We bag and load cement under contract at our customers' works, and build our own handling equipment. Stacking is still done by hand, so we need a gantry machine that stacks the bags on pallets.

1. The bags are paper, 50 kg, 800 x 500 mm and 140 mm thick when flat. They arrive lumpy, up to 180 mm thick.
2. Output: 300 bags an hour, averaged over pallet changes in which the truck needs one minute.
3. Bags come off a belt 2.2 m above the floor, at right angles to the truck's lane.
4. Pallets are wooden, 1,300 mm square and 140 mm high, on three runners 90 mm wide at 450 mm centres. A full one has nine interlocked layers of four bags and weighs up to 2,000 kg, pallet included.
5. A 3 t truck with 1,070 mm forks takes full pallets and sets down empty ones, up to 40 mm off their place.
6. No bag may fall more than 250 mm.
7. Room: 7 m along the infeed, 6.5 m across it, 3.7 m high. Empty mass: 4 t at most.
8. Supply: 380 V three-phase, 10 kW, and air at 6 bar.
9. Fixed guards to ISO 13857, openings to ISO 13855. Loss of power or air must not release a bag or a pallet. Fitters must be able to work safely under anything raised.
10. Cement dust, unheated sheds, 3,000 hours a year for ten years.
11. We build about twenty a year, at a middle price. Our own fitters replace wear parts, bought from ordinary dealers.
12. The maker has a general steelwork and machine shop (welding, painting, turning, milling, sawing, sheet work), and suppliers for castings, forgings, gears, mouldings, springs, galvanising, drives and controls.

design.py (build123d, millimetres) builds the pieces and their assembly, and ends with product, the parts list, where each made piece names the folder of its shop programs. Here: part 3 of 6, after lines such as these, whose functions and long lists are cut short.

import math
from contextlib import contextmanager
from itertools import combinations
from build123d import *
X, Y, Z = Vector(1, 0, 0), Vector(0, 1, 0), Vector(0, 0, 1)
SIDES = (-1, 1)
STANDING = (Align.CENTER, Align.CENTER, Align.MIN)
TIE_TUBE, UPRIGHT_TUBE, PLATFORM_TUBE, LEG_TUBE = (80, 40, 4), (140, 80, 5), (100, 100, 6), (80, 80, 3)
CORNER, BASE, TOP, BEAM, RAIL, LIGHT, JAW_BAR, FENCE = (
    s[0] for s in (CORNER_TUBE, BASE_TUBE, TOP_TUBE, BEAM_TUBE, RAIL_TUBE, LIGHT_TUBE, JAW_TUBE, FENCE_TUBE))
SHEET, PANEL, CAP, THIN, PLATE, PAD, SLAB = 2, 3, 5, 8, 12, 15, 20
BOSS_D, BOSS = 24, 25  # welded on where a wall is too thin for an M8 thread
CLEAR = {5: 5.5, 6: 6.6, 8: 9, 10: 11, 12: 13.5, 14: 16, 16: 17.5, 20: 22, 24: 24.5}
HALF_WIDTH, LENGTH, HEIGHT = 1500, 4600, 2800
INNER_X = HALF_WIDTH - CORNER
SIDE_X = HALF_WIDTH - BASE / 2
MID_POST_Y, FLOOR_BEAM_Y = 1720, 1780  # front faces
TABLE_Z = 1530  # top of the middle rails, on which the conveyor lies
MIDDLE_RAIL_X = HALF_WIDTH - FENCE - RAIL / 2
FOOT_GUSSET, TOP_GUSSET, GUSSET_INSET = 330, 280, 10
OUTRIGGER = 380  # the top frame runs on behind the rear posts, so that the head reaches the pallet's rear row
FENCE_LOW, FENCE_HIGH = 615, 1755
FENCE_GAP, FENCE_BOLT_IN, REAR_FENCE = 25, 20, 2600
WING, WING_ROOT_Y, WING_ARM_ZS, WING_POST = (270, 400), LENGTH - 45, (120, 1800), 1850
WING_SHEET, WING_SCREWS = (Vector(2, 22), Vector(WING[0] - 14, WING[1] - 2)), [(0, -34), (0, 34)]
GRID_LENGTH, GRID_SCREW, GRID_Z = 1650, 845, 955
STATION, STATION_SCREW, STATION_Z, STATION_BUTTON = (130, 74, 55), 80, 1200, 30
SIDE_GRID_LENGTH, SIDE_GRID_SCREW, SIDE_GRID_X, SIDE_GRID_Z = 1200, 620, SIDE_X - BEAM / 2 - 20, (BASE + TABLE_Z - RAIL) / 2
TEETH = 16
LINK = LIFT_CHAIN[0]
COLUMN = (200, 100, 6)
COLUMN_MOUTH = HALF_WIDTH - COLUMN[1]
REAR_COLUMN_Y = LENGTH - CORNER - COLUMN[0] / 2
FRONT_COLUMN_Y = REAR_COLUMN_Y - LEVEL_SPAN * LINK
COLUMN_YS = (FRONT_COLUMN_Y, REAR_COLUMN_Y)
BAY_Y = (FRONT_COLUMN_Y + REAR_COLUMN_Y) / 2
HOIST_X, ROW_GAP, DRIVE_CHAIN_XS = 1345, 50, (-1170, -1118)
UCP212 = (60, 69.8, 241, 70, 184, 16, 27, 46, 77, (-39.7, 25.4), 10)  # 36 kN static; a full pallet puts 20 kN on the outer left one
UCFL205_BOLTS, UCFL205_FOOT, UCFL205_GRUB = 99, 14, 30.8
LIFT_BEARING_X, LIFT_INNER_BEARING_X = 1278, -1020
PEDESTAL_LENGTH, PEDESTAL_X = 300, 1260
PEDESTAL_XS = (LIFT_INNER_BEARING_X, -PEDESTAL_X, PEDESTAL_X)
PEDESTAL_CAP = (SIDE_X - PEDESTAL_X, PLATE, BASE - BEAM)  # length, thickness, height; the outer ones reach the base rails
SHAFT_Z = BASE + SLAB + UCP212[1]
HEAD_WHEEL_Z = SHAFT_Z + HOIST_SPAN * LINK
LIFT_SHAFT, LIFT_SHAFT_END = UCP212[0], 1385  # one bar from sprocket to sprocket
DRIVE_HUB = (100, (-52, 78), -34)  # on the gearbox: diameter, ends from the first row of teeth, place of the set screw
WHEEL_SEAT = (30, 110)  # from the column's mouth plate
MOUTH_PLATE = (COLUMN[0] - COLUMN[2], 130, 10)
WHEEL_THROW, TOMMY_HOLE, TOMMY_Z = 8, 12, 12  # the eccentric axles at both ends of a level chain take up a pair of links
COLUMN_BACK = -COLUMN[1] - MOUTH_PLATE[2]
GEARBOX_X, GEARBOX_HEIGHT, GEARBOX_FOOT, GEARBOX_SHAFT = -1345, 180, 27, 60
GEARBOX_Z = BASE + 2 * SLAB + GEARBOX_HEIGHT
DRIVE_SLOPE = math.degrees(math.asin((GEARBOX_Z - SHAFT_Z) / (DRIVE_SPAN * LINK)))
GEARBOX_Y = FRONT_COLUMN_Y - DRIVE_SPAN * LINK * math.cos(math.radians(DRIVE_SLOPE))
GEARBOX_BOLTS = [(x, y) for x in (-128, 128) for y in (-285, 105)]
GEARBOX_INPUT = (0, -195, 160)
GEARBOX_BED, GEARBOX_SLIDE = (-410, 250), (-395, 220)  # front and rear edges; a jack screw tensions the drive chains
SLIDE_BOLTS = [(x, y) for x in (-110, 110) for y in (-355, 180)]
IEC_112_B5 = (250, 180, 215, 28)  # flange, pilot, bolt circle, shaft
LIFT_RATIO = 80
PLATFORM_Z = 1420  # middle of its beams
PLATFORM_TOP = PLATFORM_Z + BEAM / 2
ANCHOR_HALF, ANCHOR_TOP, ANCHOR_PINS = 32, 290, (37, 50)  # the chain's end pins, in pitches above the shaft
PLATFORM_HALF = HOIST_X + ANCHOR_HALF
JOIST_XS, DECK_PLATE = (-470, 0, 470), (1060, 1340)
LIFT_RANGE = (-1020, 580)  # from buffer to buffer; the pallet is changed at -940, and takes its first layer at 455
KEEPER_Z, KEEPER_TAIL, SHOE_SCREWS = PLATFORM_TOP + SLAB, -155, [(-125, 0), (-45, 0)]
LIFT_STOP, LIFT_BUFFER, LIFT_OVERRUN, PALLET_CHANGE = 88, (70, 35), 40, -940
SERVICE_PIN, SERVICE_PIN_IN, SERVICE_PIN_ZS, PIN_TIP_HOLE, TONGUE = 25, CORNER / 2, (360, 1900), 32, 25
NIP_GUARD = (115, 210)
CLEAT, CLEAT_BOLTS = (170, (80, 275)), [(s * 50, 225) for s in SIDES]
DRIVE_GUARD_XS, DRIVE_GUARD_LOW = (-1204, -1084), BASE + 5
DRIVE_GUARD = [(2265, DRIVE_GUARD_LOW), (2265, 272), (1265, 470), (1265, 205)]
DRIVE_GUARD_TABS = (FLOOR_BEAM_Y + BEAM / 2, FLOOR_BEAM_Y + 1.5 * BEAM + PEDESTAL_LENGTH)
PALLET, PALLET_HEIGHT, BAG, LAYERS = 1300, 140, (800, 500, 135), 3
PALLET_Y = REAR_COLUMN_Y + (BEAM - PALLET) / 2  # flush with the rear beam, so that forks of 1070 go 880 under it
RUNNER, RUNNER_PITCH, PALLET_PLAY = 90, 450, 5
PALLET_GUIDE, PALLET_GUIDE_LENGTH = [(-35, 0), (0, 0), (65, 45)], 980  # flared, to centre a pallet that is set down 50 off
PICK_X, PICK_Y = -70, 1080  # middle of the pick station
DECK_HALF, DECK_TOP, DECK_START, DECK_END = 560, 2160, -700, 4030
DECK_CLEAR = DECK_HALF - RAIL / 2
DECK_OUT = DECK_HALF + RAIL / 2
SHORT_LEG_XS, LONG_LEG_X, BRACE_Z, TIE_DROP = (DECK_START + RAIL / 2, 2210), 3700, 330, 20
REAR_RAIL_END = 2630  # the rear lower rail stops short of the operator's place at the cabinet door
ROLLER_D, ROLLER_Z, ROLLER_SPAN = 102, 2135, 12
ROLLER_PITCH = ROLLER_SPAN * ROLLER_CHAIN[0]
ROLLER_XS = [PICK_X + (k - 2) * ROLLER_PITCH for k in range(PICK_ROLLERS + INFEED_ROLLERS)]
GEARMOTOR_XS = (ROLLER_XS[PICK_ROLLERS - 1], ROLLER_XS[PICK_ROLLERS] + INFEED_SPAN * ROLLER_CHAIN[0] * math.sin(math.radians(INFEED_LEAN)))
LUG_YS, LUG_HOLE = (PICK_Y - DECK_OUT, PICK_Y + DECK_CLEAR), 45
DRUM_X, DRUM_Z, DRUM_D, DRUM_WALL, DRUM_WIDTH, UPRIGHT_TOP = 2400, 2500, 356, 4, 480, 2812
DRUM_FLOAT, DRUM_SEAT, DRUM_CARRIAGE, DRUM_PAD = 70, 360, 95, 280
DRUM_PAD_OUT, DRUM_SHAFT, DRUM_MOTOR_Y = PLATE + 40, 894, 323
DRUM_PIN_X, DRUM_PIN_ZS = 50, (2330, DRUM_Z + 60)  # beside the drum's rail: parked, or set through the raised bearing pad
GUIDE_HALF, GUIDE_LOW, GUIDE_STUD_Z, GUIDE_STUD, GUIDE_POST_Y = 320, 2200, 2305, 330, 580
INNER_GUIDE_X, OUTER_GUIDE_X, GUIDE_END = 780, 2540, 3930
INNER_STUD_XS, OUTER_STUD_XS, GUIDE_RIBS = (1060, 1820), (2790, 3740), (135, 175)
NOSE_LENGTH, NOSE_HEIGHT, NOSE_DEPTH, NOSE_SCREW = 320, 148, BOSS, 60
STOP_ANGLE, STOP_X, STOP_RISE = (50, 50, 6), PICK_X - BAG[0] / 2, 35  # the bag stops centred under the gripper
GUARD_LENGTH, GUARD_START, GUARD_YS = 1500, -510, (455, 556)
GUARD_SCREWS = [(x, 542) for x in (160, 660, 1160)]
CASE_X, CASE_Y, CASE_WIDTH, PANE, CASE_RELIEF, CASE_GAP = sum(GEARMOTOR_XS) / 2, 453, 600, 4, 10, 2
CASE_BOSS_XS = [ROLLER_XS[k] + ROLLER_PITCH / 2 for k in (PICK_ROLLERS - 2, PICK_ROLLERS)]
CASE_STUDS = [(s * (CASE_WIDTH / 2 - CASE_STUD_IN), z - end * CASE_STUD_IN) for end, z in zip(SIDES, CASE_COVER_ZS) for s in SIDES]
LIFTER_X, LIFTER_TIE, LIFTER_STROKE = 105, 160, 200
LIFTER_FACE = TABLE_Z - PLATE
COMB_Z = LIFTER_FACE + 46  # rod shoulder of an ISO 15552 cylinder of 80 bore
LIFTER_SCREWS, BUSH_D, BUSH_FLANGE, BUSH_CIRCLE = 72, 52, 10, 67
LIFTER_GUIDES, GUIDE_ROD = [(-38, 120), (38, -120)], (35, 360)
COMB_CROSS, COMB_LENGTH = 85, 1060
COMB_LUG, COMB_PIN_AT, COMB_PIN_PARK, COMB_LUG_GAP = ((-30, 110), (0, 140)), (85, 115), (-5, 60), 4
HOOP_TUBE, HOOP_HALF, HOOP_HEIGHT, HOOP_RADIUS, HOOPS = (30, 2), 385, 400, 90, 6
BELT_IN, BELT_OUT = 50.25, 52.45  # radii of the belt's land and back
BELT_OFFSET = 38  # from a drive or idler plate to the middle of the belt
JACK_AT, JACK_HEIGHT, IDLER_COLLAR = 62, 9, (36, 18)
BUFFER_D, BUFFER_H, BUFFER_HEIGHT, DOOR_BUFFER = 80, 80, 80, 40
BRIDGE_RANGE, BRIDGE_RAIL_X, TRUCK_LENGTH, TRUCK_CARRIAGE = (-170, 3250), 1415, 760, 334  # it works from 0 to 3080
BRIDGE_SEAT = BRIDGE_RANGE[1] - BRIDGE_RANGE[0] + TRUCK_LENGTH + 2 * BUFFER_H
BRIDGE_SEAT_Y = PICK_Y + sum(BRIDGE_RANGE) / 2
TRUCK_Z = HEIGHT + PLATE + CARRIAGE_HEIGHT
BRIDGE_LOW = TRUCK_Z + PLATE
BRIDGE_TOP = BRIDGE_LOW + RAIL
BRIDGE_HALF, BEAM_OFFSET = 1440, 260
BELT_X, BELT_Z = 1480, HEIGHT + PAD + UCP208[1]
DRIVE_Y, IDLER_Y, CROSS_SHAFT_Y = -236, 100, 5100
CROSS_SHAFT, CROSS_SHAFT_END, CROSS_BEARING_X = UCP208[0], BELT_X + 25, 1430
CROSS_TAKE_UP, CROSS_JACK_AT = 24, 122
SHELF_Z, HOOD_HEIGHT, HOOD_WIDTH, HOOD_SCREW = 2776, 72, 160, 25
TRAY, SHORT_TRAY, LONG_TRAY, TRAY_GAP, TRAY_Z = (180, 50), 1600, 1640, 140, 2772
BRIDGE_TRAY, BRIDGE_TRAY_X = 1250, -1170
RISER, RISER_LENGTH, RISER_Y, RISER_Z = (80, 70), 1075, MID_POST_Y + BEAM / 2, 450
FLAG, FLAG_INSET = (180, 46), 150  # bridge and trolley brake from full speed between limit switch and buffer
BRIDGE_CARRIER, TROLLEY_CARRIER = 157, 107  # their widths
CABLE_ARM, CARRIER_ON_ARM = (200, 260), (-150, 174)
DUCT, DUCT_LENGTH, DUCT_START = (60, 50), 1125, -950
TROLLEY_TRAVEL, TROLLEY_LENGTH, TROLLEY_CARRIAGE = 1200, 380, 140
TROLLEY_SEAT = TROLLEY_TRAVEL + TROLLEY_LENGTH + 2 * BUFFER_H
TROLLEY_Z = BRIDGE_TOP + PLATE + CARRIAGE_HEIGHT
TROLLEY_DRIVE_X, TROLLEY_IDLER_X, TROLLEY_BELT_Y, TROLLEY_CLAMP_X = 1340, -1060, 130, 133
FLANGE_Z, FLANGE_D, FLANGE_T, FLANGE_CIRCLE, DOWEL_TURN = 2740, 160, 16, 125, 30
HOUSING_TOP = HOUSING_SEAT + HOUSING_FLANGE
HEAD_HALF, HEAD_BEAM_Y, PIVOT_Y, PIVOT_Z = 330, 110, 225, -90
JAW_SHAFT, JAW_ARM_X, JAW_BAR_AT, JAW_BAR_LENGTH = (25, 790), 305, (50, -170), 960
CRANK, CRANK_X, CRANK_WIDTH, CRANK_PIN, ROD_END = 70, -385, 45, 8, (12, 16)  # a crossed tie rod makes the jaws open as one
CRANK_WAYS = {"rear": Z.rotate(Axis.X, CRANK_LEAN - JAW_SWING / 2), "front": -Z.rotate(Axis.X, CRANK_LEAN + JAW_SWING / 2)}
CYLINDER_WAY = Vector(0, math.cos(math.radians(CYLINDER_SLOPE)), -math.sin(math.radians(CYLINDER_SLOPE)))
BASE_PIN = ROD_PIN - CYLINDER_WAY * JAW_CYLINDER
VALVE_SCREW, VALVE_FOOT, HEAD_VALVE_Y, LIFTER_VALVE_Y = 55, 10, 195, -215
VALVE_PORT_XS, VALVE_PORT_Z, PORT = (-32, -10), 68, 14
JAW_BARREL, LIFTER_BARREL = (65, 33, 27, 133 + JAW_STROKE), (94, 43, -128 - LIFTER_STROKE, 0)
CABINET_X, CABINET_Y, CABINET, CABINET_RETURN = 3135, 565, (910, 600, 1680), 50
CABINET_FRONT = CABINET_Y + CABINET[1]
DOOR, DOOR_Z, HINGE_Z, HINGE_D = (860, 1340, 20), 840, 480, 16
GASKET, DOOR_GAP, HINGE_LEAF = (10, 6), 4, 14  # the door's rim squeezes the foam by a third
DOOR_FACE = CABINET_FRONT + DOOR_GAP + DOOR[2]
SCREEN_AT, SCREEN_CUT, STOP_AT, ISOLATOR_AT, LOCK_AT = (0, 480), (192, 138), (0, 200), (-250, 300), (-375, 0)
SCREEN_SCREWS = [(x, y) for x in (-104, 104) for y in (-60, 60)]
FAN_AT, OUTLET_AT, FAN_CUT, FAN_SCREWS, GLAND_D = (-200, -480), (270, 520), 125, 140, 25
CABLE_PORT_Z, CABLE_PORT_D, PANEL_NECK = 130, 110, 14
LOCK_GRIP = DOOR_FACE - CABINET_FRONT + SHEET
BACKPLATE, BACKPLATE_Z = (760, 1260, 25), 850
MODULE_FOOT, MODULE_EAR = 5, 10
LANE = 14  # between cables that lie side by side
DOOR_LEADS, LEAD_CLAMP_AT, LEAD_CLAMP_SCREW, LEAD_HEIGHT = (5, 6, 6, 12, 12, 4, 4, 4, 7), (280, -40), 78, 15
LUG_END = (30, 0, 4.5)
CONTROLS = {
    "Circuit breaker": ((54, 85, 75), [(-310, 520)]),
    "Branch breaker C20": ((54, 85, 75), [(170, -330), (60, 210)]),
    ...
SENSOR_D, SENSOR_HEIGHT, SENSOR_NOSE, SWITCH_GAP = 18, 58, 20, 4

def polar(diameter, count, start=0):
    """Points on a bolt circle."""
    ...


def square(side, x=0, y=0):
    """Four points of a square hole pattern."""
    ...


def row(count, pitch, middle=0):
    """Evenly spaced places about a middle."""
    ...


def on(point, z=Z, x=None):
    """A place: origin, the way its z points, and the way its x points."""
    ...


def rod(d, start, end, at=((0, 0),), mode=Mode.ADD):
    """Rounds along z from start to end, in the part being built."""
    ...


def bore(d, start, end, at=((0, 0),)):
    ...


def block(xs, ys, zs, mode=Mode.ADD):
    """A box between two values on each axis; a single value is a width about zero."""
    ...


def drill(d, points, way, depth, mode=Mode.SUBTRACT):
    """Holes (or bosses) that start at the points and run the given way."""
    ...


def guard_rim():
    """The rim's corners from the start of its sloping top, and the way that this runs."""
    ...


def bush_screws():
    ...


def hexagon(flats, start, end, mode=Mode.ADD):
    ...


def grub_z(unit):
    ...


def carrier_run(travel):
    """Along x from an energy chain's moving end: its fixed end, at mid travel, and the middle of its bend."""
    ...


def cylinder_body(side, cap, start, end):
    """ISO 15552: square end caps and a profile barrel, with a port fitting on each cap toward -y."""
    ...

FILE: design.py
def make_lifter_cylinder():
    with BuildPart() as barrel:
        cylinder_body(*LIFTER_BARREL)
        rod(45, 0, 34)
        bore(10, -16, 0, square(LIFTER_SCREWS))
        bore(25.1, -60, 34)
        bore(80, -80 - LIFTER_STROKE, -50)
    return barrel.part


def make_lifter_piston():
    shoulder = COMB_Z - LIFTER_FACE
    with BuildPart() as piston:
        rod(79.9, -80 - LIFTER_STROKE, -50 - LIFTER_STROKE)
        rod(25, -50 - LIFTER_STROKE, shoulder)
        rod(20, shoulder, shoulder + 40)
    return piston.part


def valve_foot():
    block(2 * VALVE_SCREW + 16, 40, (0, VALVE_FOOT))
    bore(CLEAR[5], 0, VALVE_FOOT, [(s * VALVE_SCREW, 0) for s in SIDES])


def make_valve():
    with BuildPart() as valve:
        valve_foot()
        block(90, 34, (VALVE_FOOT, 50))
        block((10, 44), 28, (50, 85))
        rod(14, 50, VALVE_PORT_Z, [(x, 0) for x in VALVE_PORT_XS])
    return valve.part


def make_regulator():
    with BuildPart() as unit:
        valve_foot()
        block(70, 60, (VALVE_FOOT, 80))
        drill(56, [(0, -30, 45)], -Y, 120, Mode.ADD)
        drill(44, [(0, 30, 45)], Y, 70, Mode.ADD)
        rod(42, 80, 100)
        drill(20, [(-35, 18, 45)], -X, 35, Mode.ADD)
        block((-110, -70), (-2, 38), (25, 65))
        rod(30, 65, 85, [(-90, 18)])
    return unit.part


def make_dump_valve():
    """Its two coils stand on top, and its silencer hangs below."""
    with BuildPart() as valve:
        valve_foot()
        block(70, 70, (VALVE_FOOT, 80))
        for s in SIDES:
            block((s * 3, s * 33), (35, 75), (28, 62))
        drill(36, [(0, -35, 45)], -Y, 70, Mode.ADD)
    return valve.part


# ---------------------------------------------------------------- bought: controls

def make_sensor():
    """An M18 barrel that looks along -z, with its lock nut on z = 0."""
    with BuildPart() as sensor:
        rod(SENSOR_D, -SENSOR_NOSE, 35)
        hexagon(24, 0, 4)
        rod(12, 35, 50)
    return sensor.part


def make_module(name):
    """A control unit with two fixing ears, a raised front and terminals along its lower edge."""
    width, height, depth = CONTROLS[name][0]
    with BuildPart() as unit:
        block(width, height, (0, depth))
        chamfer(unit.edges().group_by(Axis.Z)[-1], 2)
        block(min(width, 40), height + 4 * MODULE_EAR, (0, MODULE_FOOT))
        block(0.7 * width, (0.1 * height, 0.35 * height), (depth, depth + 2))
        bore(CLEAR[5], 0, MODULE_FOOT, [(0, s * (height / 2 + MODULE_EAR)) for s in SIDES])
        with Locations(*[(x, 12 - height / 2, depth) for x in row(max(int(width // 16), 1), 14)]):
            Box(8, 10, 12, mode=Mode.SUBTRACT)
    return unit.part


def make_contact_block(side, depth):
    """Screws on to the 22 mm neck of a panel device, behind the door."""
    with BuildPart() as contacts:
        rod(29, -SHEET - 8, -SHEET)
        block(side, side, (-depth, -SHEET - 8))
        bore(22, -PANEL_NECK - 2, 0)
    return contacts.part


def make_cable_entry():
    """A grommet whose membrane is pierced for each cable, and grips it."""
    with BuildPart() as entry:
        rod(CABLE_PORT_D, 0, SHEET)
        rod(CABLE_PORT_D + 6, -3, 0)
        rod(CABLE_PORT_D + 6, SHEET, SHEET + 3)
        for point, d in ENTRY_HOLES.items():
            bore(d, -3, SHEET + 3, [point])
    return entry.part


def make_lead_clamp():
    with BuildPart() as clamp:
        block(2 * LEAD_CLAMP_SCREW + BOSS_D, BOSS_D, (0, CAP))
        block(len(DOOR_LEADS) * LANE + 6, BOSS_D, (0, 2 * LEAD_HEIGHT))
        bore(CLEAR[8], 0, CAP, [(s * LEAD_CLAMP_SCREW, 0) for s in SIDES])
        for x, d in zip(row(len(DOOR_LEADS), LANE), DOOR_LEADS):
            drill(d, [(x, -BOSS_D / 2, LEAD_HEIGHT)], Y, BOSS_D)
    return clamp.part


def make_earth_lug():
    with BuildPart() as lug:
        rod(16, 0, SHEET)
        block((0, 16), 8, (0, SHEET))
        drill(8.6, [LUG_END], -X, 16, Mode.ADD)
        bore(8.4, 0, SHEET)
    return lug.part


def make_door_gasket():
    width, thickness = GASKET
    with BuildPart() as gasket:
        block(DOOR[0] - SHEET + width, DOOR[1] - SHEET + width, (0, thickness))
        block(DOOR[0] - SHEET - width, DOOR[1] - SHEET - width, (0, thickness), Mode.SUBTRACT)
    return gasket.part


def make_light_grid(length=GRID_LENGTH, screw=GRID_SCREW):
    """A bar along x with an ear at each end; its window looks along z."""
    with BuildPart() as bar:
        block(length, 36, (0, 40))
        chamfer(bar.edges().filter_by(Axis.X), 3)
        block(2 * screw + BOSS_D, BOSS_D, (0, CAP))
        bore(CLEAR[8], 0, CAP, [(s * screw, 0) for s in SIDES])
        block(length - 10, 16, (39, 40), Mode.SUBTRACT)
    return bar.part


def make_stop_station():
    """A sealed box with the contacts of its two buttons, x upward."""
    with BuildPart() as box:
        block(*STATION[:2], (0, STATION[2]))
        fillet(box.edges().filter_by(Axis.Z), 6)
        block(2 * STATION_SCREW + BOSS_D, BOSS_D, (0, CAP))
        block(STATION[0] - 10, STATION[1] - 10, (CAP, STATION[2] - CAP), Mode.SUBTRACT)
        bore(CLEAR[8], 0, CAP, [(s * STATION_SCREW, 0) for s in SIDES])
        bore(22, STATION[2] - CAP, STATION[2], [(s * STATION_BUTTON, 0) for s in SIDES])
    return box.part


def make_cable_gland():
    with BuildPart() as gland:
        rod(29, 6, 24)
        fillet(gland.edges().sort_by(Axis.Z)[-1], 4)
        hexagon(30, 0, 6)
        rod(GLAND_D, -9, 0)
        bore(16.2, -9, 24)
    return gland.part


def make_filter(depth):
    """A louvred grille with its mat; the deep one holds the fan."""
    with BuildPart() as grille:
        block(FAN_SCREWS + 16, FAN_SCREWS + 16, (0, 12))
        fillet(grille.edges().filter_by(Axis.Z), 5)
        block(FAN_CUT - 1, FAN_CUT - 1, (-depth, 0))
        bore(FAN_CUT - 9, -depth, 4)
        with GridLocations(1, 14, 1, 8):
            Box(FAN_CUT - 12, 7, 12, align=STANDING, mode=Mode.SUBTRACT)
        bore(5, 0, 9, square(FAN_SCREWS))
    return grille.part


def make_push_button():
    with BuildPart() as button:
        rod(22, -PANEL_NECK, 0)
        rod(29, 0, 10)
        rod(22, 10, 13)
    return button.part


def make_emergency_stop():
    with BuildPart() as button:
        rod(40, 22, 36)
        fillet(button.edges().sort_by(Axis.Z)[-1], 6)
        rod(22, -PANEL_NECK, 0)
        rod(60, 0, 2)
        rod(26, 2, 22)
    return button.part


def make_isolator():
    with BuildPart() as switch:
        rod(22, -PANEL_NECK, 0)
        block(66, 66, (0, 8))
        rod(52, 8, 20)
        block(12, 56, (20, 36))
    return switch.part


def make_touch_screen():
    with BuildPart() as screen:
        block(SCREEN_CUT[0] + 32, SCREEN_CUT[1] + 20, (0, 12))
        fillet(screen.edges().filter_by(Axis.Z), 6)
        block(SCREEN_CUT[0] - 1, SCREEN_CUT[1] - 1, (-35, 0))
        bore(5, 0, 9, SCREEN_SCREWS)
        block(155, 88, (11, 12), Mode.SUBTRACT)
    return screen.part


def make_lock_body():
    with BuildPart() as lock:
        rod(28, 0, 5)
        rod(22, -24, 0)
        bore(14.1, -24, 5)
    return lock.part


def make_panel_nut(d):
    with BuildPart() as nut:
        hexagon(d + 5, -SHEET - 5, -SHEET)
        bore(d, -SHEET - 5, 0)
    return nut.part


def make_lock_knob():
    """It turns only with the key in its cylinder."""
    with BuildPart() as knob:
        rod(14, -LOCK_GRIP - 0.1, 6)
        block(8, 44, (5.1, 22))
        rod(22, 5.1, 24)
        block(2, 9, (10, 24), Mode.SUBTRACT)
        block(8, 8, (-LOCK_GRIP - 3.5, 0))
        bore(5, -LOCK_GRIP - 4, 10 - LOCK_GRIP)
    return knob.part


def make_lock_cam():
    """Its ramps draw the door on to the gasket."""
    with BuildPart() as cam:
        with BuildSketch(Plane.YZ.offset(-10)):
            Polygon((-13, -4), (13, -4), (13, -3), (5, 0), (-5, 0), (-13, -3), align=None)
        extrude(amount=55, dir=X)
        block(8.1, 8.1, 10, Mode.SUBTRACT)
    return cam.part


def make_hinge_pin():
    with BuildPart() as half:
        rod(HINGE_D, -50, 0)
        fillet(half.edges().sort_by(Axis.Z)[0], 6)
        block(8, (-HINGE_D / 2, 0), (-44, 0))
        rod(9, 0, 30)
    return half.part


def make_hinge_socket():
    with BuildPart() as half:
        rod(HINGE_D, 0, 50)
        fillet(half.edges().sort_by(Axis.Z)[-1], 6)
        block((-HINGE_LEAF, 0), (-1, HINGE_D / 2), (0, 44))
        bore(9.1, 0, 32)
    return half.part


# ---------------------------------------------------------------- what it works on

def make_bag():
    with BuildPart() as bag:
        block(BAG[0] - 10, BAG[1] - 10, (0, BAG[2]))
        fillet(bag.edges(), 55)
    return bag.part


def make_pallet():
    with BuildPart() as pallet:
        with GridLocations(RUNNER_PITCH, 1, 3, 1):
            Box(RUNNER, PALLET, PALLET_HEIGHT - 25, align=STANDING)
        with Locations(*[(0, y, PALLET_HEIGHT - 25) for y in row(7, (PALLET - 140) / 6)]):
            Box(PALLET, 140, 25, align=STANDING)
    return pallet.part


# ---------------------------------------------------------------- where every copy goes, in the order of assembly

PLACES, BODIES, ORDER, WELDMENTS = {}, {"frame": []}, [], []


def note(name, body, spot):
    """Books one copy, and gives its name."""
    PLACES.setdefault(name, []).append(spot)
    copy = f"{name}-{len(PLACES[name])}"
    BODIES.setdefault(body, []).append(copy)
    return copy


def heading(spot, way):
    return tuple(round(v, 6) + 0 for v in (spot * Pos(way)).position - spot.position)


def way_in(side, travel, then):
    return {"path": [tuple(move) for move in (Vector(side) * travel, *then)]} if then else {"from": side, "travel": travel}


def fit(name, body, spots, way=Z, travel=150, then=(), singly=False, **words):
    """Copies that come in along a way of their own coordinates, after the moves in then; those from one side go in together."""
    steps = {}
    for k, spot in enumerate(spots):
        steps.setdefault((heading(spot, way), k * singly), []).append(note(name, body, spot))
    for (side, _), names in steps.items():
        ORDER.append({"put": names, **({} if "in_place" in words else way_in(side, travel, then)), **words})
    return [copy for names in steps.values() for copy in names]


def fit_unit(parts, spot, way=Z, travel=150, then=()):
    """The parts of a bought unit, each (name, body) or (name, body, place in the unit)."""
    names = [note(name, body, spot * inner[0] if inner else spot) for name, body, *inner in parts]
    ORDER.append({"put": names, **way_in(heading(spot, way), travel, then)})
    return names


def screws(name, body, spot, points, z, way=Z, **words):
    """Screws whose heads bear at height z of a piece's own coordinates; all are set with medium thread lock."""
    return fit(name, body, [spot * on((x, y, z), way) for x, y in points], travel=int(name.split("x")[-1]) + 15, **words)


def copies_in(steps):
    return [copy for step in steps for copy in (copies_in(step["steps"]) if "group" in step else step["put"]) if copy[0] != "@"]


@contextmanager
def welded():
    """What is fitted in here is welded wherever it touches: MIG fillets, stitched on sheet."""
    first = len(ORDER)
    yield
    WELDMENTS.append(copies_in(ORDER[first:]))


@contextmanager
def aside(name, *moves):
    """What is fitted in here is built aside and then brought in; the moves lead from its place outward."""
    first = len(ORDER)
    yield
    ORDER[first:] = [{"group": name, "steps": ORDER[first:]}, {"put": ["@" + name], "path": [tuple(move) for move in moves]}]


def pillow_block(unit, name, body, spot, travel):
    fit_unit([(name, "frame"), (name + " ring", body)], spot, travel=travel)
    set_screw(unit[10], body, spot, X, unit[0], grub_z(unit))


def set_screw(d, body, spot, way, shaft, z):
    length = {6: 5, 8: 8, 10: 8}[d]
    fit(f"Set screw M{d}x{length}", body, [spot * on(way * (shaft / 2 + length) + Z * z, way)], travel=40)


def foot_bolts(unit, name, spot):
    fit(name, "frame", [spot * on((unit[6] - unit[1], s * unit[4] / 2, 0), X) for s in SIDES], travel=60)


def flange_bearing_screws(fixed, turning, spot):
    screws("Bolt M14x30", fixed, spot, [(s * UCFL205_BOLTS / 2, 0) for s in SIDES], UCFL205_FOOT)
    set_screw(6, turning, spot, X, JAW_SHAFT[0], UCFL205_GRUB)


def bosses(body, spot, points):
    fit("Tapped boss", body, [spot * Pos(x, y, 0) for x, y in points], travel=30)


def on_bosses(name, body, spot, points, thickness, *way_out):
    """A piece that is screwed to the bosses which stand on the spot."""
    fit(name, body, [spot * Pos(0, 0, BOSS)], Z, 10 if way_out else 40, way_out)
    screws("Cap screw M8x16", body, spot, points, BOSS + thickness)


CORNERS = [(s, y) for s in SIDES for y in COLUMN_YS]
SIDE_NAMES = {-1: "left", 1: "right"}
FRONT_FENCE = Pos(FENCE_GAP - INNER_X, FENCE / 2, 0)
SHORT_FENCE = Pos(FENCE / 2 - HALF_WIDTH, MID_POST_Y - FENCE_GAP, 0) * Rot(0, 0, -90)
REAR_FENCES = [Pos(s * (HALF_WIDTH + THIN + FENCE / 2), BAY_Y - s * REAR_FENCE / 2, 0) * Rot(0, 0, s * 90) for s in SIDES]
FRONT_FENCE_LENGTH, SHORT_FENCE_LENGTH = 2 * (INNER_X - FENCE_GAP), MID_POST_Y - CORNER - 2 * FENCE_GAP
LIFT_STOP_ZS = (KEEPER_Z + LIFT_RANGE[0] - LIFT_BUFFER[1] - PLATE, KEEPER_Z + LIFT_RANGE[1] + TONGUE + SLAB + LIFT_BUFFER[1])
LIFT_BEARINGS = [on((x, FRONT_COLUMN_Y, SHAFT_Z), X * math.copysign(1, x), Z) for x in (LIFT_INNER_BEARING_X, -LIFT_BEARING_X, LIFT_BEARING_X)]
CLEATS = [on((s * HALF_WIDTH, FRONT_COLUMN_Y, 0), X * s, Y * s) for s in SIDES]
GEARBOX_JACK = on((GEARBOX_X, GEARBOX_Y + GEARBOX_BED[1], BASE + 1.5 * SLAB), Y, -X)
BRIDGE_LUGS = [on((i * BRIDGE_RAIL_X, BRIDGE_SEAT_Y + j * (BRIDGE_SEAT / 2 + PAD), HEIGHT), -Y * j, X * j) for j in SIDES for i in SIDES]
TROLLEY_LUGS = [on((i * (TROLLEY_SEAT / 2 + PAD), PICK_Y + j * BEAM_OFFSET, BRIDGE_TOP), -X * i, -Y * i) for i in SIDES for j in SIDES]
BRIDGE_DRIVE = on((BELT_X - BELT_OFFSET - PLATE, DRIVE_Y, BELT_Z), X, Y)
BRIDGE_IDLER = on((BELT_OFFSET - BELT_X, IDLER_Y, BELT_Z), -X, Y)
CROSS_JACKS = [on((s * CROSS_BEARING_X, CROSS_SHAFT_Y - CROSS_JACK_AT, HEIGHT + PAD), -Y, X) for s in SIDES]
TROLLEY_DRIVE = on((TROLLEY_DRIVE_X, PICK_Y + TROLLEY_BELT_Y, BRIDGE_TOP + PLATE), -Z, -Y)
TROLLEY_IDLER = on((TROLLEY_IDLER_X, PICK_Y + TROLLEY_BELT_Y, BRIDGE_TOP), -Z, X)
BRIDGE_CLAMPS = [on((s * BELT_X, PICK_Y, BELT_Z + BELT_IN), Z, X * s) for s in SIDES]
TROLLEY_CLAMP = on((PICK_X + TROLLEY_CLAMP_X, PICK_Y + TROLLEY_BELT_Y - BELT_IN, BRIDGE_TOP - BELT_OFFSET), -Y, -Z)
CABLE_ARMS = {"bridge": on((BRIDGE_HALF - 20, PICK_Y + BEAM_OFFSET + (CABLE_ARM[0] - RAIL) / 2, BRIDGE_TOP), Z, -Y),
              "trolley": Pos(PICK_X, PICK_Y + BEAM_OFFSET - RAIL / 2, TROLLEY_Z + PLATE)}
CARRIER_ENDS = {body: arm * Pos(*CARRIER_ON_ARM, THIN) for body, arm in CABLE_ARMS.items()}
# Width, drop from the arm to the tray's floor, and travel along the arm's x
CARRIERS = {"bridge": (BRIDGE_CARRIER, BRIDGE_TOP + THIN - TRAY_Z - SHEET, (-BRIDGE_RANGE[1], -BRIDGE_RANGE[0])),
            "trolley": (TROLLEY_CARRIER, TROLLEY_Z + PLATE + THIN - BRIDGE_LOW - 2 * SHEET, row(2, TROLLEY_TRAVEL, -PICK_X))}
CARRIER_FEET = {body: CARRIER_ENDS[body] * Pos(carrier_run(travel)[0], 0, -drop) for body, (_, drop, travel) in CARRIERS.items()}
FRONT_TRAY_AT, REAR_TRAY_AT = (on((HALF_WIDTH + TRAY[0] / 2, RISER_Y + s * TRAY_GAP / 2, TRAY_Z), Z, Y * s) for s in SIDES)
BRIDGE_TRAY_AT = Pos(BRIDGE_TRAY_X, PICK_Y + BEAM_OFFSET + (RAIL + TRAY[0]) / 2, BRIDGE_LOW + SHEET)
HEAD = Pos(PICK_X, PICK_Y, FLANGE_Z)
HEAD_DRIVE, HEAD_VALVE = HEAD * on((0, 0, HOUSING_TOP), -Z, -Y), HEAD * Pos(0, HEAD_VALVE_Y, 0)
JAW_CYLINDER_AT = on(BASE_PIN, CYLINDER_WAY, X.cross(CYLINDER_WAY))
JAWS = {"rear": HEAD, "front": HEAD * Rot(0, 0, 180)}
CRANKS = {side: on((half * Pos(0, PIVOT_Y, PIVOT_Z)).position + X * CRANK_X, -X, CRANK_WAYS[side]) for side, half in JAWS.items()}
CRANK_EYES = {side: crank * Pos(CRANK, 0, SLAB) for side, crank in CRANKS.items()}
LIFTER = Pos(LIFTER_X, PICK_Y, LIFTER_FACE)
LIFTER_VALVE = LIFTER * Pos(0, LIFTER_VALVE_Y, PLATE)
COMB_LUGS = [on((SHORT_LEG_XS[0], PICK_Y + s * (HOOP_HALF - LIGHT / 2 - COMB_LUG_GAP - THIN / 2) - THIN / 2,
                 DECK_TOP - 1.5 * RAIL - TIE_DROP - LEG_TUBE[0] / 2), Y, X) for s in SIDES]
DOOR_AT = on((CABINET_X, DOOR_FACE, DOOR_Z), -Y, X)
BACKPLATE_AT = on((CABINET_X, CABINET_Y + 2 * SHEET + BACKPLATE[2], BACKPLATE_Z), -Y, X)
REGULATOR_AT, DUMP_VALVE_AT = (on((x, PICK_Y + DECK_OUT, TABLE_Z + RAIL / 2), Y, -X) for x in (2500, 2340))
# Brackets of the limit switches of bridge, platform and trolley
BRIDGE_FLAG = on((HALF_WIDTH - TOP - SENSOR_HEIGHT + THIN / 2, PICK_Y - TRUCK_LENGTH / 2, TRUCK_Z), -X, Y)
BRIDGE_SENSORS = [on((HALF_WIDTH - TOP, BRIDGE_FLAG.position.Y + end + along, HEIGHT - 10), -Z, -Y) for end, along in zip(BRIDGE_RANGE, (FLAG_INSET, FLAG[0] - FLAG_INSET))]
LIFT_FLAG = on((COLUMN_MOUTH - SENSOR_NOSE - SWITCH_GAP - THIN, FRONT_COLUMN_Y + BEAM / 2 + PAD, PLATFORM_Z - FLAG[1] / 2), X, Y)
LIFT_SENSORS = [on((COLUMN_MOUTH - THIN, FRONT_COLUMN_Y + COLUMN[0] / 2 - COLUMN[2], PLATFORM_Z + end + s * (FLAG[1] / 2 - LIFT_OVERRUN)), X, -Z)
                for s, end in zip(SIDES, LIFT_RANGE)]
PALLET_SENSOR = on((COLUMN_MOUTH + 1, REAR_COLUMN_Y - COLUMN[0] / 2, PLATFORM_TOP + PALLET_CHANGE + PALLET_HEIGHT - 30), X, Z)
TROLLEY_SENSORS = [on((s * ((TROLLEY_TRAVEL + TROLLEY_LENGTH) / 2 - FLAG_INSET), PICK_Y - BEAM_OFFSET - RAIL / 2, BRIDGE_TOP - 10), -Z, X) for s in SIDES]
STACK_SENSOR = on((520, PICK_Y + DECK_HALF, DECK_TOP - RAIL), -Y, -X)
WAIT_SENSOR = on((INNER_GUIDE_X - 80, PICK_Y + DECK_HALF, DECK_TOP), Y, -X)
STOP_SENSOR = on((STOP_X + 60, PICK_Y - DECK_HALF, DECK_TOP), -Y, X)
STOP_CHEEKS = [on((DECK_START, PICK_Y + s * (GUIDE_POST_Y + THIN / 2) + THIN / 2, DECK_TOP), -Y, X) for s in SIDES]
ON_BRACKET, BEHIND_LUG = Pos(0, SENSOR_HEIGHT, THIN), on((-PLATE / 2, 0, 0), X, -Z)
DRUM_GUIDES = [on((DRUM_X, PICK_Y + s * DECK_CLEAR, DRUM_Z + DRUM_FLOAT / 2), -Y * s, Z) for s in SIDES]
DRUM_STOPS = [spot * on((s * ((DRUM_PAD + DRUM_FLOAT) / 2 + DOOR_BUFFER + PLATE), 0, 0), -X * s, -Y * s) for s in SIDES for spot in DRUM_GUIDES]
DRUM_PIN_SLEEVES = [on((DRUM_X - s * DRUM_PIN_X, PICK_Y + s * DECK_OUT, DRUM_PIN_ZS[0]), Y * s) for s in SIDES]
DRUM_MOTOR = on((DRUM_X, PICK_Y + DRUM_MOTOR_Y, DRUM_Z), Y, Z)
NOSES = [on((ROLLER_XS[-1], PICK_Y + s * DECK_OUT, ROLLER_Z), Y * s) for s in SIDES]
GUARDS = [Pos(GUARD_START + k * GUARD_LENGTH, PICK_Y, DECK_TOP) for k in range(3)]
CASE_COVER = on((CASE_X, PICK_Y + DECK_OUT, 0), Y, -X)
# Wings with the light curtain and the stop stations, side curtain, door stop, clamps of the door's leads, and earth points
WING_POSTS = [Pos(s * (HALF_WIDTH + BOSS + THIN + WING[0]), WING_ROOT_Y + WING[1] + JAW_BAR / 2, 0) for s in SIDES]
WING_TABS = [[on((s * HALF_WIDTH, WING_ROOT_Y, z), X * s) for z in WING_ARM_ZS] for s in SIDES]
GRIDS = [post * on((-s * JAW_BAR / 2, 0, GRID_Z), -X * s, -Z) for s, post in zip(SIDES, WING_POSTS)]
STATIONS = [post * on((s * JAW_BAR / 2, 0, STATION_Z), X * s, Z) for s, post in zip(SIDES, WING_POSTS)]
SIDE_GRID_TAB_YS = (CORNER, MID_POST_Y + BEAM)
SIDE_GRIDS = {"Side light grid sender": on((SIDE_GRID_X, SIDE_GRID_TAB_YS[0] + THIN, SIDE_GRID_Z), Y, -Z),
              "Side light grid": on((SIDE_GRID_X, SIDE_GRID_TAB_YS[1] - PANEL, SIDE_GRID_Z), -Y, -Z)}
DOOR_STOP = on((LONG_LEG_X - RAIL / 2, PICK_Y + DECK_HALF, DOOR_Z), -X)
LEAD_CLAMPS = {"door": DOOR_AT * Pos(*LEAD_CLAMP_AT, SHEET), "frame": BACKPLATE_AT * on((*LEAD_CLAMP_AT, 0), -Z, X)}
EARTHS = {"frame": on((SIDE_X + BEAM / 2, RISER_Y, 230), X, -Y), "conveyor": on((2480, PICK_Y - DECK_CLEAR, TABLE_Z + RAIL / 2), Y, X),
          "cabinet": on((CABINET_X + 240, CABINET_FRONT - 200, SHEET), Z, -Y), "door": DOOR_AT * Pos(120, 100, SHEET)}
AXIS = [(0, 0)]
NOSE_SCREWS, GRID_SCREWS, SIDE_GRID_SCREWS, STATION_SCREWS, LEAD_CLAMP_SCREWS = (
    [(s * x, 0) for s in SIDES] for x in (NOSE_SCREW, GRID_SCREW, SIDE_GRID_SCREW, STATION_SCREW, LEAD_CLAMP_SCREW))

def weld_frame():
    ends, inset = (CORNER / 2, LENGTH - CORNER / 2), GUSSET_INSET
    fit("Base side rail", "frame", [Pos(s * SIDE_X, CORNER, BASE / 2) for s in SIDES])
    fit("Floor beam", "frame", [Pos(BASE - HALF_WIDTH, FLOOR_BEAM_Y + BEAM / 2, BEAM / 2)])
    for name, y in zip(("Corner post", "Rear corner post"), ends):
        fit(name, "frame", [Pos(s * (INNER_X + CORNER / 2), y, 0) for s in SIDES])
    fit("Base end rail", "frame", [Pos(-INNER_X, y, BASE / 2) for y in (BASE / 2, LENGTH - BASE / 2)])
    fit("Pedestal", "frame", [Pos(x, FLOOR_BEAM_Y + BEAM, BASE / 2) for x in PEDESTAL_XS])
    fit("Pedestal tie", "frame", [on((s * (HALF_WIDTH - BASE), FLOOR_BEAM_Y + 1.5 * BEAM + PEDESTAL_LENGTH, BEAM / 2), Z, -X * s) for s in SIDES])
    fit("Pedestal cap", "frame", [Pos(x + math.copysign((PEDESTAL_CAP[0] - BASE) / 2, x), y, BEAM) for x in PEDESTAL_XS
                                  for y in row(2, PEDESTAL_LENGTH + PEDESTAL_CAP[1], FLOOR_BEAM_Y + BEAM + PEDESTAL_LENGTH / 2)])
    fit("Lift bearing pad", "frame", [Pos(spot.position.X, FRONT_COLUMN_Y, BASE) for spot in LIFT_BEARINGS])
    fit("Rib", "frame", [on((BASE - HALF_WIDTH, GEARBOX_Y + y, BASE), Y, X) for y in (-395, -100, 205)], -Y)
    fit("Gearbox plate", "frame", [Pos(GEARBOX_X, GEARBOX_Y, BASE)])
    fit("Gearbox jack lug", "frame", [GEARBOX_JACK], Y)
    fit("Middle post", "frame", [Pos(s * SIDE_X, MID_POST_Y + BEAM / 2, BASE) for s in SIDES])
    fit("Front middle rail", "frame", [Pos(-INNER_X, CORNER - RAIL / 2, TABLE_Z - RAIL / 2)], -Y, 200)
    fit("Rear middle rail", "frame", [Pos(BEAM / 2 - SIDE_X, MID_POST_Y + RAIL / 2, TABLE_Z - RAIL / 2)], Y, 200)
    fit("Side middle rail", "frame", [Pos(x, CORNER, TABLE_Z - RAIL / 2) for x in (-MIDDLE_RAIL_X, SHORT_LEG_XS[0], MIDDLE_RAIL_X)], X, 200)
    for name, y in zip(("Front lift column", "Rear lift column"), COLUMN_YS):
        fit(name, "frame", [Pos(s * HALF_WIDTH, y, BASE) * Rot(0, 0, 90 * s) for s in SIDES])
    fit("Column cleat", "frame", CLEATS)
    fit("Lift stop", "frame", [on((s * (HALF_WIDTH - COLUMN[2]), y, z), Z, X * s) for z in LIFT_STOP_ZS for s, y in CORNERS], -X)
    flanges = [(y + way * COLUMN[0] / 2, way) for y in COLUMN_YS for way in SIDES][:3]
    fit("Nip guard", "frame", [on((s * (HALF_WIDTH - BASE), y, DRIVE_GUARD_LOW + NIP_GUARD[1] / 2), Y * way) for s in SIDES for y, way in flanges], travel=40)
    for name, spot in lift_wheels():
        fit("Level mouth plate" if "head" in name else "Hoist mouth plate", "frame", [spot * Pos(0, 0, -MOUTH_PLATE[2])])
    fit("Top side rail", "frame", [Pos(s * SIDE_X, CORNER, HEIGHT - TOP / 2) for s in SIDES])
    fit("Post cap", "frame", [Pos(s * (INNER_X + CORNER / 2), y, HEIGHT - CAP) for s in SIDES for y in ends])
    outriggers = [Pos(s * (INNER_X + CORNER / 2), LENGTH, HEIGHT - CORNER / 2) for s in SIDES]
    fit("Outrigger", "frame", outriggers, Y)
    fit("Post cap", "frame", [spot * on((0, OUTRIGGER, 0), Y) for spot in outriggers])
    fit("Top end rail", "frame", [Pos(-INNER_X, y, HEIGHT - BEAM / 2) for y in (BEAM / 2, LENGTH + OUTRIGGER - BEAM / 2)])
    for name, y, out, z, up in (("Foot gusset", 0, -Y, inset, Z), ("Top gusset", 0, -Y, HEIGHT - inset, -Z), ("Foot gusset", LENGTH, Y, inset, Z)):
        fit(name, "frame", [on((s * (HALF_WIDTH - inset), y, z), out, up if s * X.cross(up).dot(out) > 0 else -X * s) for s in SIDES])
    fit("Top gusset", "frame", [spot * on((-THIN / 2, 0, -CORNER / 2), X, -Z) for spot in outriggers], X)
    fit("Rib", "frame", [on((x, -THIN, SHELF_Z), X, -Y) for x in (1320, 1460)], X)
    fit("Drive shelf", "frame", [Pos(BELT_X, -THIN, SHELF_Z)], -Y)
    fit("Drive upright", "frame", [BRIDGE_DRIVE], Y)
    fit("Idler upright", "frame", [on(BRIDGE_IDLER.position, X, Y)], Y)
    fit("Jack lug", "frame", [BRIDGE_IDLER * on((JACK_AT, 0, 0), X, Y)], Y)
    fit("Cross bearing pad", "frame", [on((s * CROSS_BEARING_X, CROSS_SHAFT_Y, HEIGHT + PAD * (s < 0)), Z * s, X * s) for s in SIDES], X)
    fit("Rib", "frame", [on((s * (CROSS_BEARING_X - 42) + PLATE / 2, LENGTH + OUTRIGGER + CAP, HEIGHT), -X, Y) for s in SIDES], Y)
    fit("Jack lug", "frame", CROSS_JACKS, Y)
    fit("Bridge rail seat", "frame", [on((s * BRIDGE_RAIL_X, BRIDGE_SEAT_Y, HEIGHT), Z, Y) for s in SIDES])
    fit("Buffer lug", "frame", BRIDGE_LUGS, Y)
    fit("Buffer gusset", "frame", [spot * BEHIND_LUG for spot in BRIDGE_LUGS], Y)
    fit("Long cable tray", "frame", [FRONT_TRAY_AT])
    for k in range(2):
        fit("Short cable tray", "frame", [REAR_TRAY_AT * Pos(k * SHORT_TRAY, 0, 0)])
        fit("Riser duct", "frame", [on((SIDE_X + BEAM / 2 + RISER[1], RISER_Y, RISER_Z + k * RISER_LENGTH), -X, Z)], -Z)
        fit("Floor duct", "frame", [Pos(DUCT_START + k * DUCT_LENGTH, FLOOR_BEAM_Y + BEAM / 2, BEAM)])
    fit("Sensor bracket", "frame", [*BRIDGE_SENSORS, *LIFT_SENSORS, PALLET_SENSOR], Y, 60)
    fit("Guard tab", "frame", [on((x - s * SHEET, y, BEAM), -X * s, Z) for s, x in zip(SIDES, DRIVE_GUARD_XS) for y in DRIVE_GUARD_TABS], X)
    fit("Railing tab", "frame", [fence * on((x, FENCE / 2, z), Y, way) for fence, length in ((FRONT_FENCE, FRONT_FENCE_LENGTH), (SHORT_FENCE, SHORT_FENCE_LENGTH))
                                 for x, way in ((-FENCE_GAP, X), (length + FENCE_GAP, -X)) for z in (FENCE_LOW, FENCE_HIGH)], X)
    fit("Railing tab", "frame", [on((s * HALF_WIDTH, y - FENCE_GAP - FENCE_BOLT_IN, z), X * s, Y) for s, y in CORNERS for z in (FENCE_LOW, FENCE_HIGH)])
    fit("Guard tab", "frame", [on((SIDE_GRID_X + FENCE_GAP + FENCE_BOLT_IN, y, z), Y, -X)
                               for y in SIDE_GRID_TAB_YS for z in row(2, 2 * SIDE_GRID_SCREW, SIDE_GRID_Z)], travel=40)
    for spot in WING_TABS[0] + WING_TABS[1]:
        bosses("frame", spot, WING_SCREWS)
    bosses("frame", EARTHS["frame"], AXIS)


def lift_wheels():
    """Name and axle of each idler sprocket; z points into the bay, and x toward the eccentric's shank."""
    spots = (("front head", FRONT_COLUMN_Y, HEAD_WHEEL_Z), ("rear head", REAR_COLUMN_Y, HEAD_WHEEL_Z), ("rear foot", REAR_COLUMN_Y, SHAFT_Z))
    return [(f"{SIDE_NAMES[s]} {name} sprocket", on((s * (COLUMN_MOUTH - MOUTH_PLATE[2]), y, z), -X * s, Z if "head" in name else Y * s))
            for s in SIDES for name, y, z in spots]


COUPLES, WHEELS, LOCKED = [], {}, []


def wheel(body, parent, spot, axis):
    """Books the endless hinge of a body that turns."""
    WHEELS[body] = {"name": body, "type": "hinge", "on": parent, "moves": body, "at": tuple(spot.position), "axis": tuple(axis)}


def chained(follower, driver, loop, ratio=1):
    """Books a belt or chain between two (joint, copy) pairs."""
    COUPLES.append({"follows": follower[0], "drive": driver[0], "between": [follower[1], driver[1]], "belt": loop, "ratio": ratio})


def lock_on(name, body, spot, travel):
    """A wheel on the lift shaft or the cross shaft, with its locking assembly."""
    hub, = fit(name, body, [spot], travel=travel)
    lock, = fit(body.capitalize().replace("shaft", "locking assembly"), body, [spot], travel=travel)
    LOCKED.extend([lock, copy, "clamp"] for copy in (hub, body.capitalize() + "-1"))
    return body, hub


def jack_screw(name, d, body, lug, thickness, tip):
    """A bolt through a tapped lug, with its lock nut."""
    with aside(name + " jack screw", Vector(heading(lug, Z)) * (thickness - tip + 3), Z * 150 * (1 if body == "frame" else -1)):
        fit(f"Bolt M{d}x80", body, [lug * Pos(0, 0, tip + 80)])
        fit(f"Nut M{d}", body, [lug * Pos(0, 0, thickness)], -Z)


def fit_drive_guard():
    (outer, inner), (_, slope) = DRIVE_GUARD_XS, guard_rim()
    with aside("drive guard", Z * 400, X * 500), welded():
        fit("Guard rim", "frame", [on((outer + SHEET, *DRIVE_GUARD[1]), Vector(0, -slope.Y, slope.X), X)])
        fit("Outer guard cheek", "frame", [on((outer, 0, 0), X, Y)], -Z)
        fit("Inner guard cheek", "frame", [on((inner - SHEET, 0, 0), X, Y)])
    fit("Cap screw M8x10", "frame", [on((x, y, BEAM + FENCE_GAP + FENCE_BOLT_IN), X * s) for s, x in zip(SIDES, DRIVE_GUARD_XS) for y in DRIVE_GUARD_TABS], travel=25)


def fit_lift():
    for cleat in CLEATS:
        screws("Bolt M12x30", "frame", cleat, CLEAT_BOLTS, THIN)
        fit("Nut M12", "frame", [cleat * on((x, z, -COLUMN[2]), -Z) for x, z in CLEAT_BOLTS], travel=400)
    shaft, on_shaft = "lift shaft", {}
    wheel(shaft, "frame", LIFT_BEARINGS[1], X)
    with aside("lift shaft", Z * 400, Y * 1000, X * 3200):
        fit("Lift shaft", shaft, [on((-LIFT_SHAFT_END, FRONT_COLUMN_Y, SHAFT_Z), X, Z)])
        pillow_block(UCP212, "Lift pillow block", shaft, LIFT_BEARINGS[0], 450)
        driven_pair = lock_on("Double lift sprocket", shaft, on((sum(DRIVE_CHAIN_XS) / 2, FRONT_COLUMN_Y, SHAFT_Z), -X, Z), 350)
        for s, bearing in zip(SIDES, LIFT_BEARINGS[1:]):
            pillow_block(UCP212, "Lift pillow block", shaft, bearing, 200)
            on_shaft[s * HOIST_X] = lock_on("Lift sprocket", shaft, bearing * Pos(0, 0, HOIST_X - LIFT_BEARING_X), 150)
    for bearing in LIFT_BEARINGS:
        foot_bolts(UCP212, "Bolt M16x45", bearing)
    for z, way in ((LIFT_STOP_ZS[0] + PLATE, Z), (LIFT_STOP_ZS[1], -Z)):
        for s in SIDES:
            fit("Lift buffer", "frame", [on((s * (HALF_WIDTH - COLUMN[2] - LIFT_STOP / 2), y, z), way) for y in COLUMN_YS], Z, 30, [X * (-s * 300)])
    fit("Service pin", "frame", [on((s * (HALF_WIDTH - SERVICE_PIN_IN), y - end * COLUMN[0] / 2, SERVICE_PIN_ZS[0]), -Y * end)
                                 for end, y in zip(SIDES, COLUMN_YS) for s in SIDES], travel=250)

    slide = Pos(GEARBOX_X, GEARBOX_Y, BASE + SLAB)
    fit("Gearbox slide", "frame", [slide])
    fit("Washer M16", "frame", [slide * Pos(x, y, SLAB) for x, y in SLIDE_BOLTS])
    screws("Bolt M16x40", "frame", slide, SLIDE_BOLTS, SLAB + 3)
    jack_screw("gearbox", 16, "frame", GEARBOX_JACK, SLAB, GEARBOX_SLIDE[1] - GEARBOX_BED[1])
    gearbox, face = Pos(GEARBOX_X, GEARBOX_Y, GEARBOX_Z), on(GEARBOX_INPUT, -Z, -Y)
    wheel("gearbox shaft", "frame", gearbox, X)
    wheel("lift rotor", "frame", gearbox * face, Z)
    _, fast, slow = fit_unit([("Lift gearbox", "frame"), ("Gearbox input", "lift rotor", face), ("Gearbox output", "gearbox shaft", on((0, 0, 0), X, Z))], gearbox)
    screws("Bolt M16x45", "frame", gearbox, GEARBOX_BOLTS, GEARBOX_FOOT - GEARBOX_HEIGHT, singly=True)
    fit_unit([("Lift motor", "frame"), ("Lift motor rotor", "lift rotor")], gearbox * face, -Z)
    screws("Bolt M12x30", "frame", gearbox * face, polar(IEC_112_B5[2], 4, 45), -13, -Z, singly=True)
    hub = on((DRIVE_CHAIN_XS[0], GEARBOX_Y, GEARBOX_Z), X, Z)
    driving_pair = "gearbox shaft", *fit("Gearbox sprocket", "gearbox shaft", [hub])
    set_screw(10, "gearbox shaft", hub, Y, GEARBOX_SHAFT, DRIVE_HUB[2])
    drives = fit("Lift drive chain", "frame", [on((x, GEARBOX_Y, GEARBOX_Z), X, Y) * Rot(0, 0, -DRIVE_SLOPE) for x in DRIVE_CHAIN_XS], in_place="threaded")
    fit_drive_guard()

    with aside("platform", Z * 1800), welded():
        fit("Platform beam", "platform", [Pos(-PLATFORM_HALF, FRONT_COLUMN_Y, PLATFORM_Z)])
        fit("Platform joist", "platform", [Pos(x, FRONT_COLUMN_Y + BEAM / 2, PLATFORM_Z) for x in JOIST_XS])
        fit("Platform beam", "platform", [Pos(-PLATFORM_HALF, REAR_COLUMN_Y, PLATFORM_Z)])
        fit("Platform deck", "platform", [Pos(0, PALLET_Y + (PALLET - DECK_PLATE[1]) / 2, PLATFORM_TOP)])
        knee, across = PLATFORM_TOP + PANEL - PALLET_GUIDE[0][0], RUNNER_PITCH + RUNNER / 2 + PALLET_PLAY
        fit("Pallet guide", "platform", [on((0, PALLET_Y - PALLET / 2 - PALLET_PLAY, knee), -Y, X)]
            + [on((s * across, PALLET_Y - 100, knee), X * s, Y * s) for s in SIDES], Y)
        fit("Rear pallet guide", "platform", [on((x - PAD / 2, REAR_COLUMN_Y + BEAM / 2, PLATFORM_TOP + PANEL), X, Y) for x in row(3, RUNNER_PITCH)], X)
        fit("Chain anchor", "platform", [on((s * HOIST_X, y + BEAM / 2, PLATFORM_Z), Y, -X) for s, y in CORNERS])
        anchors = fit("Anchor lug", "platform", [Pos(s * HOIST_X, y, PLATFORM_Z + ANCHOR_TOP) for s, y in CORNERS])
        fit("Switch flag", "platform", [LIFT_FLAG], X)
        fit("Keeper pad", "platform", [on((s * HOIST_X, y, PLATFORM_TOP), Z, X * s) for s, y in CORNERS])
    for s, y in CORNERS:
        shoe = on((s * HOIST_X, y, KEEPER_Z + TONGUE), Z, X * s)
        fit("Stop tongue", "platform", [shoe * Pos(0, 0, -TONGUE)], -X, 300, [Z * 1600])
        fit("Guide shoe", "platform", [shoe], Z, 300, [X * (-s * 300), Z * 1300])
        fit("Shoe sleeve", "platform", [shoe * Pos(*point) for point in SHOE_SCREWS])
        fit("Large washer M16", "platform", [shoe * Pos(*point, SLAB) for point in SHOE_SCREWS])
        screws("Bolt M16x65", "platform", shoe, SHOE_SCREWS, SLAB + 3)

    idlers = {}
    for name, axle in lift_wheels():
        spot = axle * Pos(0, 0, COLUMN_MOUTH - MOUTH_PLATE[2] - HOIST_X)
        fit("Wheel axle", "frame", [axle], travel=200)
        fit("Washer M24", "frame", [axle * on((WHEEL_THROW, 0, COLUMN_BACK), -Z)], travel=50)
        fit("Nut M24", "frame", [axle * on((WHEEL_THROW, 0, COLUMN_BACK - 4), -Z)], travel=50)
        wheel(name, "frame", spot, X)
        idlers[name] = name, fit_unit([("Idler sprocket", name), ("Idler sprocket ring", "frame", Pos(0, 0, -15))], spot)[0]
        fit("Washer M20", "frame", [axle * Pos(0, 0, WHEEL_SEAT[1])])
        screws("Bolt M20x30", "frame", axle, [(0, 0)], WHEEL_SEAT[1] + 4)
    for s in SIDES:
        front, rear, foot = (idlers[f"{SIDE_NAMES[s]} {name} sprocket"] for name in ("front head", "rear head", "rear foot"))
        hoists = fit("Hoist chain", "frame", [on((s * HOIST_X, y, SHAFT_Z), X, Z) for y in COLUMN_YS], in_place="threaded")
        level, = fit("Level chain", "frame", [on((s * (HOIST_X - ROW_GAP), FRONT_COLUMN_Y, HEAD_WHEEL_Z), X, Y)], in_place="threaded")
        for driven, y, hoist in zip((on_shaft[s * HOIST_X], foot), COLUMN_YS, hoists):
            chained(driven, ("pallet lift", anchors[CORNERS.index((s, y))]), hoist, ratio=360 / (TEETH * LINK))
        chained(front, on_shaft[s * HOIST_X], hoists[0])
        chained(rear, front, level)
        chained(foot, rear, hoists[1])
    for loop in drives:
        chained(driving_pair, driven_pair, loop)
    COUPLES.append({"follows": "lift rotor", "drive": "gearbox shaft", "ratio": LIFT_RATIO, "between": [fast, slow], "unit": True})


def guide_studs():
    """Where each guide stud passes its post; z points outward."""
    return [on((x, PICK_Y + s * GUIDE_POST_Y, GUIDE_STUD_Z), Y * s, -X * s) for s in SIDES for x in INNER_STUD_XS + OUTER_STUD_XS]


def weld_conveyor():
    ys, lower, upper = [PICK_Y + s * DECK_HALF for s in SIDES], TABLE_Z + RAIL / 2, DECK_TOP - 1.5 * RAIL
    for name, y in zip(("Lower rail", "Rear lower rail"), ys):
        fit(name, "frame", [Pos(DECK_START, y, lower)])
    fit("Conveyor tie", "frame", [Pos(x, PICK_Y - DECK_CLEAR, lower) for x in (*row(2, 2 * LIFTER_TIE, LIFTER_X), SHORT_LEG_XS[1])])
    fit("Lifter base", "frame", [LIFTER], -Z)
    fit("Motor plate", "frame", [Pos(x, PICK_Y, TABLE_Z + RAIL) for x in GEARMOTOR_XS])
    fit("Short leg", "frame", [Pos(x, y, TABLE_Z + RAIL) for x in SHORT_LEG_XS for y in ys])
    fit("Long leg", "frame", [Pos(LONG_LEG_X, y, 0) for y in ys], X)
    ties = [(x, upper - TIE_DROP) for x in (*SHORT_LEG_XS, LONG_LEG_X)] + [(LONG_LEG_X, BRACE_Z)]
    fit("Conveyor tie", "frame", [Pos(x, PICK_Y - DECK_CLEAR, z) for x, z in ties], X)
    fit("Comb lock lug", "frame", COMB_LUGS, Y)
    for name, y in zip(("Front deck rail", "Rear deck rail"), ys):
        fit(name, "frame", [Pos(DECK_START, y, DECK_TOP - RAIL / 2)])
    fit("Tube cap", "frame", [on((x, y, z), way) for y in ys for x, z, way in (
        (DECK_START, lower, -X), (DECK_START, upper + RAIL, -X), (DECK_END, upper + RAIL, X))])
    fit("Tube cap", "frame", [on((REAR_RAIL_END, ys[1], lower), X)])
    fit("Conveyor lug", "frame", [on((x, y, TABLE_Z), Z, -Y) for x in (SHORT_LEG_XS[0], MIDDLE_RAIL_X) for y in LUG_YS], X)
    fit("Drum upright", "frame", [on((DRUM_X, PICK_Y + s * DECK_HALF, DECK_TOP), Z, -X * s) for s in SIDES])
    fit("Upright cap", "frame", [Pos(DRUM_X, y, UPRIGHT_TOP - CAP) for y in ys])
    fit("Boom", "frame", [Pos(DRUM_X + LIGHT / 2, PICK_Y - DECK_OUT + CAP, UPRIGHT_TOP + LIGHT / 2)])
    fit("Boom plate", "frame", [on((DRUM_X, PICK_Y - DECK_OUT + CAP, UPRIGHT_TOP), -Y, X)])
    fit("Drum rail seat", "frame", DRUM_GUIDES)
    fit("Drum stop lug", "frame", DRUM_STOPS, Y)
    fit("Drum pin sleeve", "frame", DRUM_PIN_SLEEVES)
    fit("Stop cheek", "frame", STOP_CHEEKS, Y)
    fit("Guide post", "frame", [spot * Pos(0, DECK_TOP - GUIDE_STUD_Z, 0) for spot in guide_studs()], Y)
    fit("Sensor bracket", "frame", [WAIT_SENSOR, STOP_SENSOR, STACK_SENSOR], Y)
    fit("Regulator plate", "frame", [REGULATOR_AT, DUMP_VALVE_AT])
    fit("Chain case boss", "frame", [on((x, PICK_Y + DECK_CLEAR, ROLLER_Z), -Y) for x in CASE_BOSS_XS], travel=30)
    fit("Weld stud", "frame", [CASE_COVER * Pos(*point) for point in CASE_STUDS], travel=30)
    for spots, points in ((GUARDS, GUARD_SCREWS), (NOSES, NOSE_SCREWS), ((DOOR_STOP, EARTHS["conveyor"]), AXIS)):
        for spot in spots:
            bosses("frame", spot, points)


def fit_lifter():
    fit_unit([("Lifter cylinder", "frame"), ("Lifter piston", "comb")], LIFTER, -Z)
    screws("Cap screw M10x25", "frame", LIFTER, square(LIFTER_SCREWS), PLATE)
    fit("Guide bush", "frame", [LIFTER * Pos(x, y, PLATE) for x, y in LIFTER_GUIDES])
    screws("Cap screw M6x20", "frame", LIFTER, bush_screws(), PLATE + BUSH_FLANGE)
    fit_valve("Solenoid valve", "frame", LIFTER_VALVE)
    comb = Pos(LIFTER_X, PICK_Y, COMB_Z)
    with aside("comb", Z * 1800):
        with welded():
            fit("Comb plate", "comb", [comb])
            fit("Comb cross tube", "comb", [comb * Pos(s * COMB_CROSS, -HOOP_HALF - LIGHT / 2, PLATE + LIGHT / 2) for s in SIDES])
            fit("Comb side tube", "comb", [Pos(PICK_X - COMB_LENGTH / 2, PICK_Y + s * HOOP_HALF, COMB_Z + PLATE + 1.5 * LIGHT) for s in SIDES])
            fit("Comb hoop", "comb", [Pos(x, PICK_Y, COMB_Z + PLATE + 2 * LIGHT) for x in row(HOOPS, ROLLER_PITCH, PICK_X)])
        fit("Guide rod", "comb", [comb * Pos(x, y, 0) for x, y in LIFTER_GUIDES], -Z)
        screws("Cap screw M10x30", "comb", comb, LIFTER_GUIDES, PLATE)
    for z in (PLATE, PLATE + 10):
        fit("Thin nut M20", "comb", [comb * Pos(0, 0, z)], travel=80)
    fit("Comb pin", "frame", [lug * on((*COMB_PIN_PARK, THIN * (s < 0)), Z * -s) for s, lug in zip(SIDES, COMB_LUGS)], travel=130)


def fit_valve(name, body, spot):
    fit(name, body, [spot], travel=30)
    screws("Cap screw M5x16", body, spot, [(s * VALVE_SCREW, 0) for s in SIDES], VALVE_FOOT)
